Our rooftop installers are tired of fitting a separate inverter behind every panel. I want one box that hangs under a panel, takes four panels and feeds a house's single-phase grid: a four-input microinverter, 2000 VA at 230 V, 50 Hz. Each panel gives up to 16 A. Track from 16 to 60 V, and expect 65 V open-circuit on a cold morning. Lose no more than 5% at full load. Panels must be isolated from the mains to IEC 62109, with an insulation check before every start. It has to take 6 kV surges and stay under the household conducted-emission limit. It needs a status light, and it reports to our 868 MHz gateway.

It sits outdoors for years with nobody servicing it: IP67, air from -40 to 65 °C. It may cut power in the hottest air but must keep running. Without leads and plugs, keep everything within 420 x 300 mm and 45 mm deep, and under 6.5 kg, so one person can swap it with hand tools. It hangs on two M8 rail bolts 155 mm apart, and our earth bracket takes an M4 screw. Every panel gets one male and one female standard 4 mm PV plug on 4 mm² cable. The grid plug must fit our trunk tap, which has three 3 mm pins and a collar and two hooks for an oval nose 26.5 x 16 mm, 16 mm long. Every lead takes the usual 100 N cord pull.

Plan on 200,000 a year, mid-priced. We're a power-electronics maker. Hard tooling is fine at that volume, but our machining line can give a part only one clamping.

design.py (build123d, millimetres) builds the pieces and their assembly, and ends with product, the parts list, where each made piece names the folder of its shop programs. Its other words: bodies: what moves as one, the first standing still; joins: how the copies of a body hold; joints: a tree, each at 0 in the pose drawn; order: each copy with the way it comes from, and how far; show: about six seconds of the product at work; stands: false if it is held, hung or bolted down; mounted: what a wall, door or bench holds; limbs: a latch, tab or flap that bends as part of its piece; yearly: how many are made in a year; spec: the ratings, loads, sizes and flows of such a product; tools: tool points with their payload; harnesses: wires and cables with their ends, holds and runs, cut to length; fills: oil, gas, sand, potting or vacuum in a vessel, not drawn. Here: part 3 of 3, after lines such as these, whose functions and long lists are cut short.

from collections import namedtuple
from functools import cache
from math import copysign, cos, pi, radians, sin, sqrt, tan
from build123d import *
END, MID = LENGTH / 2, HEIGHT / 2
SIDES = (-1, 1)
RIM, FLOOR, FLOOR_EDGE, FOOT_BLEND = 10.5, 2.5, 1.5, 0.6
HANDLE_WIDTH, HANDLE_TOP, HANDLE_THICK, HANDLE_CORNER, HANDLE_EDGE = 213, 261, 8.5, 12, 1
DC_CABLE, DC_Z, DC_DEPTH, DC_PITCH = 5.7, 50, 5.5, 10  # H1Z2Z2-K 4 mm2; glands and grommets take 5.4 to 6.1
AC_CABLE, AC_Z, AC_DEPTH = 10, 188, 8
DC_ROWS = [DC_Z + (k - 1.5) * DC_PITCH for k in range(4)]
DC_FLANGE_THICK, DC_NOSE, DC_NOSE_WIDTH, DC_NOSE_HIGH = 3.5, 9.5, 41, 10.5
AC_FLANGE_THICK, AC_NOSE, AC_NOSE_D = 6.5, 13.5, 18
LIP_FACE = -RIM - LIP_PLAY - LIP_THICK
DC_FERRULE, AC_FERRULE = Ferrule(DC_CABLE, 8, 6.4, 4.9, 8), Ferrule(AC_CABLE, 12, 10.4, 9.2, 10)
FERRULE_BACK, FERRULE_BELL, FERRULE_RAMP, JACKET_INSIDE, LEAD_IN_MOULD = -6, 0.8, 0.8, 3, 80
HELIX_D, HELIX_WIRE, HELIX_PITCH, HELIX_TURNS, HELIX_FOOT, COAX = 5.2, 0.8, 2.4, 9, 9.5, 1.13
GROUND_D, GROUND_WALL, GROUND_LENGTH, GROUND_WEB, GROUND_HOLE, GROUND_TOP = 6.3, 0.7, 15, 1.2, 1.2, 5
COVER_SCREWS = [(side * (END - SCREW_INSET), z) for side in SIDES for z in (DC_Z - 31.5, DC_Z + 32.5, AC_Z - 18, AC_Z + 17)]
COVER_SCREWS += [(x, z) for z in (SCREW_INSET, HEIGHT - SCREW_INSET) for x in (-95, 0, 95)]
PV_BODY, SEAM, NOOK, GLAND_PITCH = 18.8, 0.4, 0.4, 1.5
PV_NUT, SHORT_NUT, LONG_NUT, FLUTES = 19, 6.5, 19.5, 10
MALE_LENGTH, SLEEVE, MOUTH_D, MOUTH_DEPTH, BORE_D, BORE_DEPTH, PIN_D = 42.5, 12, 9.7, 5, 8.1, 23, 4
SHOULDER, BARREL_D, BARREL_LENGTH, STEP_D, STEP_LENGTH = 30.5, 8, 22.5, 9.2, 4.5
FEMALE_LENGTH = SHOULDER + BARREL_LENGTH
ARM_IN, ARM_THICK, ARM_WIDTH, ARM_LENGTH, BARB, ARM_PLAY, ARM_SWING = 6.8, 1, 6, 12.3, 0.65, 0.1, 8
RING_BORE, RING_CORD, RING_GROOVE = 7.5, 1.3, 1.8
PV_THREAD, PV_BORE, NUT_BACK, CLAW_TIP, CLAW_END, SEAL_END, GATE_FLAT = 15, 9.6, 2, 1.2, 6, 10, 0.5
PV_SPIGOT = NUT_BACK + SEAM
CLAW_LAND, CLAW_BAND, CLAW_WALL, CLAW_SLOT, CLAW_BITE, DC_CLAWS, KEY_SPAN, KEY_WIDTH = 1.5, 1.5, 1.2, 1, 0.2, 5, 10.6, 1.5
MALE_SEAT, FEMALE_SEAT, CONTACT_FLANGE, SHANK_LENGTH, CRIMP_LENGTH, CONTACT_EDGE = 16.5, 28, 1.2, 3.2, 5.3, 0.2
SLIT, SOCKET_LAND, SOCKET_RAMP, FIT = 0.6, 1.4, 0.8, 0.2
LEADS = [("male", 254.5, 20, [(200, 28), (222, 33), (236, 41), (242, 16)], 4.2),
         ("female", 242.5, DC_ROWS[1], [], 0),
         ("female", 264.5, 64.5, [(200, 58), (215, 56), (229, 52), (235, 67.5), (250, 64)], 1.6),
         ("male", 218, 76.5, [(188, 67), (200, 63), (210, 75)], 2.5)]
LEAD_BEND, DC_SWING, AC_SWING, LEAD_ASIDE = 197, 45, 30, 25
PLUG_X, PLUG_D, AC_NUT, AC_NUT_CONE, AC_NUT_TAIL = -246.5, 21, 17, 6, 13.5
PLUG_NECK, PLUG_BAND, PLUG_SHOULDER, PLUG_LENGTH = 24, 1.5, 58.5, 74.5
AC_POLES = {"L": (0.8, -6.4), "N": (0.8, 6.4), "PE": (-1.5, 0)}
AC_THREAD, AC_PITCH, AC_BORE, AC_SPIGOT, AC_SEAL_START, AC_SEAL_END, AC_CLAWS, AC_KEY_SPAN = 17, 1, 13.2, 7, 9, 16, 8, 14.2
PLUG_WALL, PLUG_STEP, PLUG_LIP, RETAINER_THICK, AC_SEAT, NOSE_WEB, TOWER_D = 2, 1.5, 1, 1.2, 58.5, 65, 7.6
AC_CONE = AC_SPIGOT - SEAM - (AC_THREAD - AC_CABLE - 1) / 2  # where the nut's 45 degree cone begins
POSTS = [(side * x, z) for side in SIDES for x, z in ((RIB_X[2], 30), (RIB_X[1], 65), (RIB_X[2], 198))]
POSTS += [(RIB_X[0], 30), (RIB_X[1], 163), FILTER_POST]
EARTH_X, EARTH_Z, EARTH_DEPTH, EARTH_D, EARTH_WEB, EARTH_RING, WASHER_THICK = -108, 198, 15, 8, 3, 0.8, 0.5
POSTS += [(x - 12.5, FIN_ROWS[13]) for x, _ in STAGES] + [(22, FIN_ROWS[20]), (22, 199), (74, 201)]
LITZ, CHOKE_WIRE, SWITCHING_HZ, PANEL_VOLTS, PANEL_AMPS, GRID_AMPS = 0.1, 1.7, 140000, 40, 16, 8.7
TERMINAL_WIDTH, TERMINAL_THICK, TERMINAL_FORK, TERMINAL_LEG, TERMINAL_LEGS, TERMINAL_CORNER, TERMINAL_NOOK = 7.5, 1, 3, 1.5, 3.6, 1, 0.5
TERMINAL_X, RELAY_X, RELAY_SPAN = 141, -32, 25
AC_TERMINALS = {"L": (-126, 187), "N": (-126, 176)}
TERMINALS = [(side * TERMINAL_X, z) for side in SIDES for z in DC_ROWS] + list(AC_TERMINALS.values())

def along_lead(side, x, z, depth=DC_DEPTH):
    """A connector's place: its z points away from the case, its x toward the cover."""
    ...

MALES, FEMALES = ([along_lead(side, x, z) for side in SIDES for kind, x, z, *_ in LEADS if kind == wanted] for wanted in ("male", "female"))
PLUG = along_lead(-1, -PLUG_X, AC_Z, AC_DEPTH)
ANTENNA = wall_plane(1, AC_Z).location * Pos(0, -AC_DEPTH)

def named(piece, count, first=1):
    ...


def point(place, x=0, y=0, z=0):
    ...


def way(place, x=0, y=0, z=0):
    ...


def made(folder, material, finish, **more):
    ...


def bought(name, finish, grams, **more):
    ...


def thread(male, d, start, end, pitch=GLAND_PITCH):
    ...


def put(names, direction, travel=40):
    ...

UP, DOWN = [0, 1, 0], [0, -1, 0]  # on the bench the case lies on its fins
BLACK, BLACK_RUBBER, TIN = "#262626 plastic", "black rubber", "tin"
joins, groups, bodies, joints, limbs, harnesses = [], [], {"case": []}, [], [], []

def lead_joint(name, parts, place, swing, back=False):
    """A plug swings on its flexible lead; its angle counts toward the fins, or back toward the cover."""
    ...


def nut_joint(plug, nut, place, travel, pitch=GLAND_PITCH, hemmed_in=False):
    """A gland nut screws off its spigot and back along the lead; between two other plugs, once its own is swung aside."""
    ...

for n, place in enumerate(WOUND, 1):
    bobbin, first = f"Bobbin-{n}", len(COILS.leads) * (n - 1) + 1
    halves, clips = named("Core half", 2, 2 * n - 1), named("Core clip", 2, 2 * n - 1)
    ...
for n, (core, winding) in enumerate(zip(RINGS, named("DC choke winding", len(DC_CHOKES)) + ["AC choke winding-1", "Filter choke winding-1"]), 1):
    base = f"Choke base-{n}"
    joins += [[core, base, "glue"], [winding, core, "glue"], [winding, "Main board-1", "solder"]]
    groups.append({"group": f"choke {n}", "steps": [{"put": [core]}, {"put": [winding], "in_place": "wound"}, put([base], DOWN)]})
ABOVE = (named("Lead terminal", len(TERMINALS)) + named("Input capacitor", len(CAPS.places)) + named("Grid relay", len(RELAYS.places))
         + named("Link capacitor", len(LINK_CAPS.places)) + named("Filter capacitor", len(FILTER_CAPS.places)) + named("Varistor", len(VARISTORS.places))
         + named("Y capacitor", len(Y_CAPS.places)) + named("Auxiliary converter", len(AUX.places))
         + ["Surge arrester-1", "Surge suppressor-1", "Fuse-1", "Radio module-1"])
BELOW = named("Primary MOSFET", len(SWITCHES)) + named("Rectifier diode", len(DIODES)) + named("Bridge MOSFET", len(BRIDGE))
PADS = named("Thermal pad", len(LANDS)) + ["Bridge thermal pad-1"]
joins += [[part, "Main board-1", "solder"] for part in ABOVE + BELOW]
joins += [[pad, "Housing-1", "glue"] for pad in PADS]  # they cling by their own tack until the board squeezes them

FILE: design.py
groups.append({"group": "board", "steps": [
    {"put": ["Main board-1"]}, put(BELOW, DOWN), put(ABOVE, UP), *[put(["@" + group["group"]], UP) for group in groups]]})

# Supplies: four panels of 16 to 60 V and 16 A, each by two 4 mm2 leads to its terminals, choke, six capacitors and two stages.
# At 60 V in and 275 V out, its 200 V switches block 171 V with the clamp's swing, and its 1200 V rectifier 660 V before ringing.
# Output: 230 V, 8.7 A through bridge, inductor, relays, two chokes and fuse, by 3 x 1.5 mm2; the earth core ends on its own post.
# Before each start the controller measures the panels' insulation against that earth, on the board's copper.
# Auxiliary, from any panel, on the board's copper: 12 V 1 A for the gates, 3.3 V for controller and radio, and through two
# isolated converters 12 V 84 mA each for the relay coils, the bridge's drivers and the grid side's controller.
DC_PLUGS, count = [], {"male": 0, "female": 0}
for g, side in enumerate(SIDES, 1):
    for row, (kind, x, z, jog, extra) in zip(DC_ROWS, LEADS):
        count[kind] += 1
        n, lead, place, male = count[kind], len(DC_PLUGS) + 1, along_lead(side, x, z), kind == "male"
        body, metal, collar, nut = (f"{piece}-{n}" for piece in (
            ("Male body", "Pin contact", "Short retaining collar", "Short gland nut") if male else
            ("Female body", "Socket contact", "Long retaining collar", "Long gland nut")))
        seal, claw = (f"{piece}-{n if male else n + len(MALES)}" for piece in ("DC cable seal", "DC claw ring"))
        inward, outward = way(place, z=-1), way(place, z=1)
        # The bare contact is crimped on first; collar, seal, claws and nut are threaded on from the lead's free end
        steps = [{"put": [metal]}, put([collar], inward, 60), put([body], outward, 60), *[put([piece], inward, 60) for piece in (seal, claw, nut)]]
        joins.append([metal, body, "press"])
        lead_joint(f"DC plug {lead}", [body, metal, collar, seal, claw] + ([] if male else [f"O-ring-{n}"]), place, DC_SWING, back=male)
        nut_joint(f"DC plug {lead}", nut, place, (SHORT_NUT if male else LONG_NUT) - NUT_BACK, hemmed_in=not male)
        if not male:
            steps.append(put([f"O-ring-{n}"], outward))
            # An arm bends along its length; a turn about its root moves the barb as far
            limbs += [{"name": f"latch {n}{letter}", "of": body, "at": point(place, u * (ARM_IN + ARM_THICK / 2), 0, SHOULDER), "axis": way(place, y=-u),
                       "box": [[min(u * SLEEVE, u * PV_BODY) / 2, -ARM_WIDTH, SHOULDER + FIT], [max(u * SLEEVE, u * PV_BODY) / 2, ARM_WIDTH, FEMALE_LENGTH]],
                       "range": [0, ARM_SWING]} for letter, u in zip("ab", SIDES)]
        DC_PLUGS.append(f"@DC connector {lead}")
        groups.append({"group": f"DC connector {lead}", "steps": steps})
        net = f"PV{(lead + 1) // 2}{'+' if male else '-'}"
        crimp, grip = (MALE_SEAT if male else FEMALE_SEAT) - CONTACT_FLANGE - CRIMP_LENGTH, CLAW_TIP + CLAW_LAND
        joint_x, anchor_x, nose_x = TERMINAL_X + TERMINAL_THICK / 2, END + FERRULE_BACK + DC_FERRULE.length / 2, END + (DC_FLANGE_THICK + DC_NOSE) / 2
        anchor = f"DC anchor ferrule-{lead}"
        joins.append([f"DC grommet-{g}", anchor, "overmould"])
        bends = [[side * along, -DC_DEPTH, height] for along, height in jog]
        harnesses.append({
            "name": f"DC lead {lead}", "after": metal,
            "ends": {"board": {"on": f"Lead terminal-{lead}", "by": "solder", "at": [side * joint_x, -DC_DEPTH, row], "out": outward,
                               "after": f"@DC leads {g}"},
                     "plug": {"on": body, "drawn": metal, "by": "MC4", "at": point(place, z=crimp), "out": inward}},
            "holds": {"anchor": {"by": anchor, "at": [side * anchor_x, -DC_DEPTH, row], "along": outward, "after": anchor},
                      "wall": {"by": f"DC grommet-{g}", "at": [side * nose_x, -DC_DEPTH, row], "along": outward, "after": f"DC grommet-{g}"},
                      "gland": {"by": claw, "at": point(place, z=grip), "along": outward, "after": claw}},
            "runs": [["board", anchor_x - joint_x - 1, "anchor", nose_x - anchor_x, "wall", x + grip - nose_x + extra, *bends, "gland", crimp - grip, "plug"]],
            "cables": [{"kind": "1x4 solar cable", "d": DC_CABLE, "from": "board", "to": "plug", "cores": [[net, "1", "1", "black", 16]]}]})
    # The ferrules are slid on and crimped, and the grommet is vulcanised over them onto the four jackets.
    # As it is wedged into the wall, the leads' tinned ends drop into the terminals' forks
    groups.append({"group": f"DC leads {g}", "steps": [
        {"put": DC_PLUGS[-len(LEADS):]}, put(named("DC anchor ferrule", len(DC_PLUGS))[-len(LEADS):], [-side, 0, 0]),
        put([f"DC grommet-{g}"], [-side, 0, 0])]})

# AC plug and lead
AC_SOCKETS = named("AC socket contact", len(AC_POLES))
joins += [[socket, "AC plug head-1", "press"] for socket in AC_SOCKETS]
joins.append(["AC plug head-1", "AC plug shell-1", "weld"])  # ultrasonic; the ridge that melts away on the shell's rim is not drawn
lead_joint("AC plug", ["AC plug shell-1", "AC plug head-1", "AC contact retainer-1", "AC cable seal-1", "AC claw ring-1", *AC_SOCKETS], PLUG, AC_SWING)
nut_joint("AC plug", "AC gland nut-1", PLUG, AC_NUT - AC_SPIGOT, AC_PITCH)
# The bare sockets are crimped on while the retainer waits on the cores; the rest is threaded on from the lead's free end
groups.append({"group": "AC plug", "steps": [
    {"put": AC_SOCKETS}, put(["AC contact retainer-1"], way(PLUG, z=-1)), put(["AC plug head-1"], way(PLUG, z=1)),
    *[put([piece], way(PLUG, z=-1)) for piece in ("AC plug shell-1", "AC cable seal-1", "AC claw ring-1", "AC gland nut-1", "AC anchor ferrule-1")],
    put(["AC grommet-1"], way(PLUG, z=-1))]})  # vulcanised over the crimped ferrule
joins.append(["AC grommet-1", "AC anchor ferrule-1", "overmould"])
JACKET_END, PLUG_JACKET, PLUG_GRIP = -END - LIP_FACE + JACKET_INSIDE, PLUG_NECK + 2, AC_CONE + 1
AC_ANCHOR_X, AC_NOSE_X = -END - FERRULE_BACK - AC_FERRULE.length / 2, -END - (AC_FLANGE_THICK + AC_NOSE) / 2
AC_CORES = [("L", "brown", 8.7), ("N", "blue", 8.7), ("PE", "green-yellow", 0)]
EARTH_LOOP = [[-128, -4, 198], [-108, -3, 205], [-88, -3, 205], [-78, -7, 200], [-86, -12, 195]]  # the earth core is the longest, so that it lets go last
AC_CRIMPS = AC_SEAT - CONTACT_FLANGE - CRIMP_LENGTH
harnesses.append({
    "name": "AC lead", "after": AC_SOCKETS[-1],
    # In the case, live and neutral are hooked round a prong of their forks before they are soldered.
    # The cores are crimped into the sockets
    "ends": {**{f"socket {net}": {"on": "AC plug head-1", "drawn": socket, "by": "bullet", "at": point(PLUG, *pole, AC_CRIMPS), "out": way(PLUG, z=-1)}
                for socket, (net, pole) in zip(AC_SOCKETS, AC_POLES.items())},
             "plug": {"by": "strip", "at": point(PLUG, z=PLUG_JACKET), "along": [1, 0, 0], "body": "AC plug"},
             "case": {"by": "strip", "at": [JACKET_END, -AC_DEPTH, AC_Z], "along": [1, 0, 0]},
             **{net: {"on": f"Lead terminal-{TERMINALS.index((x, z)) + 1}", "by": "solder", "at": [x - TERMINAL_THICK / 2, -DC_DEPTH, z], "out": [-1, 0, 0],
                      "after": "@AC plug"} for net, (x, z) in AC_TERMINALS.items()},
             "PE": {"on": "Earth screw-1", "by": "ring M4", "at": [EARTH_X, WASHER_THICK - EARTH_DEPTH, EARTH_Z], "out": [1, 0, -0.2], "row": UP,
                    "after": "Toothed washer-1"}},
    "holds": {"gland": {"by": "AC claw ring-1", "at": point(PLUG, z=PLUG_GRIP), "along": [1, 0, 0], "after": "AC claw ring-1"},
              "wall": {"by": "AC grommet-1", "at": [AC_NOSE_X, -AC_DEPTH, AC_Z], "along": [1, 0, 0], "after": "AC grommet-1"},
              "anchor": {"by": "AC anchor ferrule-1", "at": [AC_ANCHOR_X, -AC_DEPTH, AC_Z], "along": [1, 0, 0], "after": "AC anchor ferrule-1"}},
    "runs": [["socket L", 26.1, "plug"], ["socket N", 26.1, "plug"], ["socket PE", 27.5, "plug"],
             ["plug", PLUG_JACKET - PLUG_GRIP, "gland", PLUG_GRIP - PLUG_X + AC_NOSE_X, "wall", AC_ANCHOR_X - AC_NOSE_X, "anchor",
              JACKET_END - AC_ANCHOR_X, "case"],
             ["case", 22.7, "L"], ["case", 27.4, "N"], ["case", 120, *EARTH_LOOP, "PE"]],
    "cables": [{"kind": "3x1.5 cable", "d": AC_CABLE, "from": "plug", "to": "case",
                "cores": [[net, str(pin), str(pin), colour, amps] for pin, (net, colour, amps) in enumerate(AC_CORES, 1)]}],
    "wires": [[net, f"{jacket}.{pin}", f"{end}{net}.1", f"1.5 mm2 {colour}", amps]
              for jacket, end in (("plug", "socket "), ("case", "")) for pin, (net, colour, amps) in enumerate(AC_CORES, 1)]})

# A coaxial feeder from the radio's socket: its braid is soldered to the sleeve and its core to the helix before the cap goes over them
harnesses.append({
    "name": "Antenna feeder", "after": "Antenna helix-1",
    "ends": {"radio": {"board": "Main board-1", "ref": "J9", "exit": [1, 0, 0], "after": "@antenna"},
             "helix": {"on": "Antenna helix-1", "by": "solder", "at": point(ANTENNA, z=HELIX_FOOT - HELIX_WIRE / 2), "out": [-1, 0, 0]}},
    "holds": {"braid": {"by": "Antenna sleeve-1", "at": point(ANTENNA, z=GROUND_TOP - GROUND_WEB / 2), "along": [1, 0, 0]}},
    "runs": [["radio", 43.3, [END - 2 * RIM, -AC_DEPTH, AC_Z], "braid", 3.7, "helix"]],
    "cables": [{"kind": "coax", "d": COAX, "from": "radio", "to": "helix"}]})

# The light pipe's glue seals its hole, and the sleeve's shuts the cap against the potting
joins += [["Light pipe-1", "Housing-1", "glue"], ["Insulating sheet-1", "Cover-1", "glue"]]
joins += [[piece, "Antenna cap-1", "glue"] for piece in ("Antenna helix-1", "Antenna sleeve-1")]
PLUGS = [joint["name"] for joint in joints if joint["type"] == "hinge"]
NUTS = {joint["name"]: joint["range"][1] for joint in joints if joint["type"] == "screw"}

product = {
    "name": "Four-input solar microinverter",
    "yearly": 200000,
    "pieces": {
        "Housing": made("housing", "aluminium A380", "#222222 paint"),
        "Cover": made("cover", "aluminium 5052-H32", "aluminium"),
        "Rim seal": made("rim_seal", "silicone", "grey rubber"),
        "Insulating sheet": made("insulating_sheet", "polyester film", "white plastic"),
        "Light pipe": made("light_pipe", "PC", "clear"),
        "Light seal": made("light_seal", "silicone", "white plastic"),
        # The pads are of a very soft silicone on glass cloth, filled with ceramic: 3 W/m K, 10 kV a mm
        "Thermal pad": made("thermal_pad", "silicone", "#8fa3b8 plastic"),
        "Bridge thermal pad": made("bridge_thermal_pad", "silicone", "#8fa3b8 plastic"),
        "DC grommet": made("dc_grommet", "rubber EPDM", BLACK_RUBBER),
        "AC grommet": made("ac_grommet", "rubber EPDM", BLACK_RUBBER),
        "DC anchor ferrule": made("dc_anchor_ferrule", "brass C260", "brass", set=True),
        "AC anchor ferrule": made("ac_anchor_ferrule", "brass C260", "brass", set=True),
        "Antenna grommet": made("antenna_grommet", "rubber EPDM", BLACK_RUBBER),
        "Antenna cap": made("antenna_cap", "PC V0", BLACK),
        "Antenna helix": made("antenna_helix", "brass C260", TIN),

        "Antenna sleeve": made("antenna_sleeve", "brass C260", TIN),
        "Male body": made("male_body", "PC V0", BLACK, threads=[thread(True, PV_THREAD, PV_SPIGOT, SHORT_NUT + SEAM)]),
        "Female body": made("female_body", "PC V0", BLACK, threads=[thread(True, PV_THREAD, PV_SPIGOT, LONG_NUT)]),
        "Short gland nut": made("short_gland_nut", "PC V0", BLACK, threads=[thread(False, PV_THREAD, SHORT_NUT, NUT_BACK + NOOK)]),
        "Long gland nut": made("long_gland_nut", "PC V0", BLACK, threads=[thread(False, PV_THREAD, LONG_NUT, NUT_BACK + NOOK)]),
        "DC claw ring": made("dc_claw_ring", "PA6", BLACK),
        "DC cable seal": made("dc_cable_seal", "silicone", "#b5382c plastic"),
        "Short retaining collar": made("short_retaining_collar", "PA6 V0", BLACK),
        "Long retaining collar": made("long_retaining_collar", "PA6 V0", BLACK),
        "Pin contact": made("pin_contact", "brass C260", TIN),
        "Socket contact": made("socket_contact", "phosphor bronze", TIN),
        "AC plug shell": made("ac_plug_shell", "PC V0", BLACK, threads=[thread(True, AC_THREAD, AC_SPIGOT, AC_NUT + SEAM, AC_PITCH)]),
        "AC plug head": made("ac_plug_head", "PC V0", BLACK),
        "AC contact retainer": made("ac_contact_retainer", "PA6 V0", BLACK),
        "AC gland nut": made("ac_gland_nut", "PC V0", BLACK, threads=[thread(False, AC_THREAD, AC_NUT, AC_SPIGOT - SEAM, AC_PITCH)]),
        "AC claw ring": made("ac_claw_ring", "PA6", BLACK),
        "AC cable seal": made("ac_cable_seal", "silicone", "#b5382c plastic"),
        "AC socket contact": made("ac_socket_contact", "phosphor bronze", TIN),
        "Main board": made("main_board", "FR4", "green plastic"),
        "Lead terminal": made("lead_terminal", "copper ETP", TIN),
        "Core half": made("core_half", "ceramic ferrite MnZn", "#3c3c40 plastic"),
        "Core clip": made("core_clip", "stainless spring steel 301", "stainless steel", flexible=True),
        "Bobbin": made("bobbin", "PPS-GF40", BLACK),  # V0 by nature, and it bears the solder's heat
        "Bobbin pin": made("bobbin_pin", "copper ETP", TIN),
        "Inner secondary winding": made("inner_secondary_winding", "copper winding", "copper"),
        "Inner barrier tape": made("inner_barrier_tape", "insulation winding", "yellow plastic"),
        "Primary winding": made("primary_winding", "copper winding", "copper"),
        "Outer barrier tape": made("outer_barrier_tape", "insulation winding", "yellow plastic"),
        "Outer secondary winding": made("outer_secondary_winding", "copper winding", "copper"),
        "Inductor winding": made("inductor_winding", "copper winding", "copper"),
        "Outer tape": made("outer_tape", "insulation winding", "yellow plastic"),
        "Choke base": made("choke_base", "PBT-GF30 V0", BLACK),
        "Ring core": made("ring_core", "ceramic ferrite MnZn", "#2f6b46 plastic"),
        "Ribbon core": made("ribbon_core", "nanocrystalline iron ribbon", "#2f6b46 plastic"),
        "Powder core": made("powder_core", "powder core iron", "#2a5fa0 plastic"),
        "DC choke winding": made("dc_choke_winding", "copper winding", "copper"),
        "AC choke winding": made("ac_choke_winding", "copper winding", "copper"),
        "Filter choke winding": made("filter_choke_winding", "copper winding", "copper"),
        # Cover and board screws come with a thread-locking patch
        "Cover screw": {"bought": "ISO7045 M4x8", "finish": "stainless steel"},
        "Board screw": {"bought": "ISO7045 M3x5", "finish": "stainless steel"},
        "Earth screw": {"bought": "ISO7045 M4x8", "finish": "stainless steel"},
        "Toothed washer": bought("toothed lock washer DIN 6798 A4.3", "stainless steel", 0.15, material="stainless steel 304"),
        "O-ring": {"bought": f"ORING {RING_BORE}x{RING_CORD}", "finish": BLACK_RUBBER, "material": "rubber EPDM"},
        "Input capacitor": bought("electrolytic capacitor 1500 uF 80 V 105 C, 18 x 36", "#40358c plastic", 14),
        "Primary MOSFET": bought("MOSFET IPTC068N20NM6, 200 V 6.8 mOhm HDSOP-16, 3 W loss", BLACK, 0.8),
        "Rectifier diode": bought("SiC diode C4D05120E, 1200 V 5 A TO-252, 1.6 W loss", BLACK, 0.35),
        "Bridge MOSFET": bought("MOSFET IPDD60R050G7, 600 V 50 mOhm HDSOP-10, 3 W loss", BLACK, 0.8),
        "Grid relay": bought("sealed board relay HF115F-T, 16 A 250 V 105 C, one make contact, coil 12 V 0.4 W", "#e8803a plastic", 14),
        "Link capacitor": bought("film capacitor 1 uF 630 V, pitch 22.5", BLACK, 6),
        "Filter capacitor": bought("film capacitor X2 1 uF 305 V, pitch 22.5", "grey plastic", 6),
        "Y capacitor": bought("film capacitor Y2 33 nF 300 V, pitch 15", "grey plastic", 1.5),
        "Varistor": bought("varistor disc 14 mm 320 V", "#2a8fd0 plastic", 3),
        "Surge arrester": bought("gas discharge arrester 600 V 10 kA, 8 x 6", "white plastic", 1.5),
        "Surge suppressor": bought("two-way suppressor diode AK3-430C, 430 V 3 kA", "#2a8fd0 plastic", 6),
        "Fuse": bought("ceramic fuse T 12.5 A 250 V 1.5 kA, 5 x 20 with solder leads", "white plastic", 1.5),
        "Radio module": bought("radio module RFM69HCW, 868 MHz 3.3 V 0.1 W", "green plastic", 1),
        "Auxiliary converter": bought("DC/DC converter TRI 1-1212, 12 V to 12 V 1 W, reinforced isolation, SIP-7", BLACK, 4),
    },
    "bodies": bodies,
    "joins": joins,
    "joints": joints,
    "limbs": limbs,
    "harnesses": harnesses,
    # Poured under vacuum before the cover goes on, up to the cores' tops; the 0.04 litres above are room for it to swell
    "fills": [{"in": "Housing-1", "of": "heat-conducting potting", "litres": 0.87}],
    "order": [
        *groups,
        {"group": "antenna", "steps": [{"put": ["Antenna helix-1", "Antenna sleeve-1"]}, put(["Antenna cap-1"], [1, 0, 0], 60),
                                       put(["Antenna grommet-1"], [-1, 0, 0])]},
        {"group": "cover", "steps": [{"put": ["Cover-1"]}, put(["Insulating sheet-1"], DOWN)]},
        {"put": ["Housing-1"]},
        put(["Light pipe-1"], DOWN),
        put(PADS + ["Light seal-1"], UP),
        put(["@board"], UP),
        put(named("Board screw", len(POSTS)), UP),
        *[put([lead], UP) for lead in ("@DC leads 1", "@DC leads 2", "@AC plug", "@antenna")],
        put(["Toothed washer-1"], UP),
        put(["Earth screw-1"], UP),
        put(["Rim seal-1"], UP),
        put(["@cover"], UP),
        put(named("Cover screw", len(COVER_SCREWS)), UP),
    ],
    "show": [
        {"light": True, "seconds": 1},
        {"move": {limb["name"]: ARM_SWING for limb in limbs}, "seconds": 0.7},
        {"move": {limb["name"]: 0 for limb in limbs}, "seconds": 0.5},
        {"move": {plug: LEAD_ASIDE for plug in PLUGS}, "seconds": 1},
        {"move": {nut: round(0.75 * turn) for nut, turn in NUTS.items()}, "seconds": 1},
        {"move": {nut: 0 for nut in NUTS}, "seconds": 1},
        {"move": {plug: 0 for plug in PLUGS}, "seconds": 1},
    ],
    "stands": False,
    "mounted": ["Housing-1"],
    # In the hottest air the output is cut back from these 2000 W
    "spec": {"grams": 5560, "size": [None, 40.6, HANDLE_TOP], "volts": 230, "amps": GRID_AMPS, "hz": 50, "watts": 2000, "watts_lost": 89,
             "ka": 1.5, "bil_kv": 6, "cooling": "natural convection", "ip": "IP67", "use": "outdoor", "celsius": [-40, 65], "ambient": 65,
             "mates": [*[[body, "PV male"] for body in named("Male body", len(MALES))], *[[body, "PV female"] for body in named("Female body", len(FEMALES))],
                       ["AC plug head-1", "AC trunk tap"], ["Housing-1", "M4"]],
             "swap": {"pull": [0, 0, -1], "grip": "Housing-1", "release": "two M8 rail bolts", "live": False, "tools": True}},
}
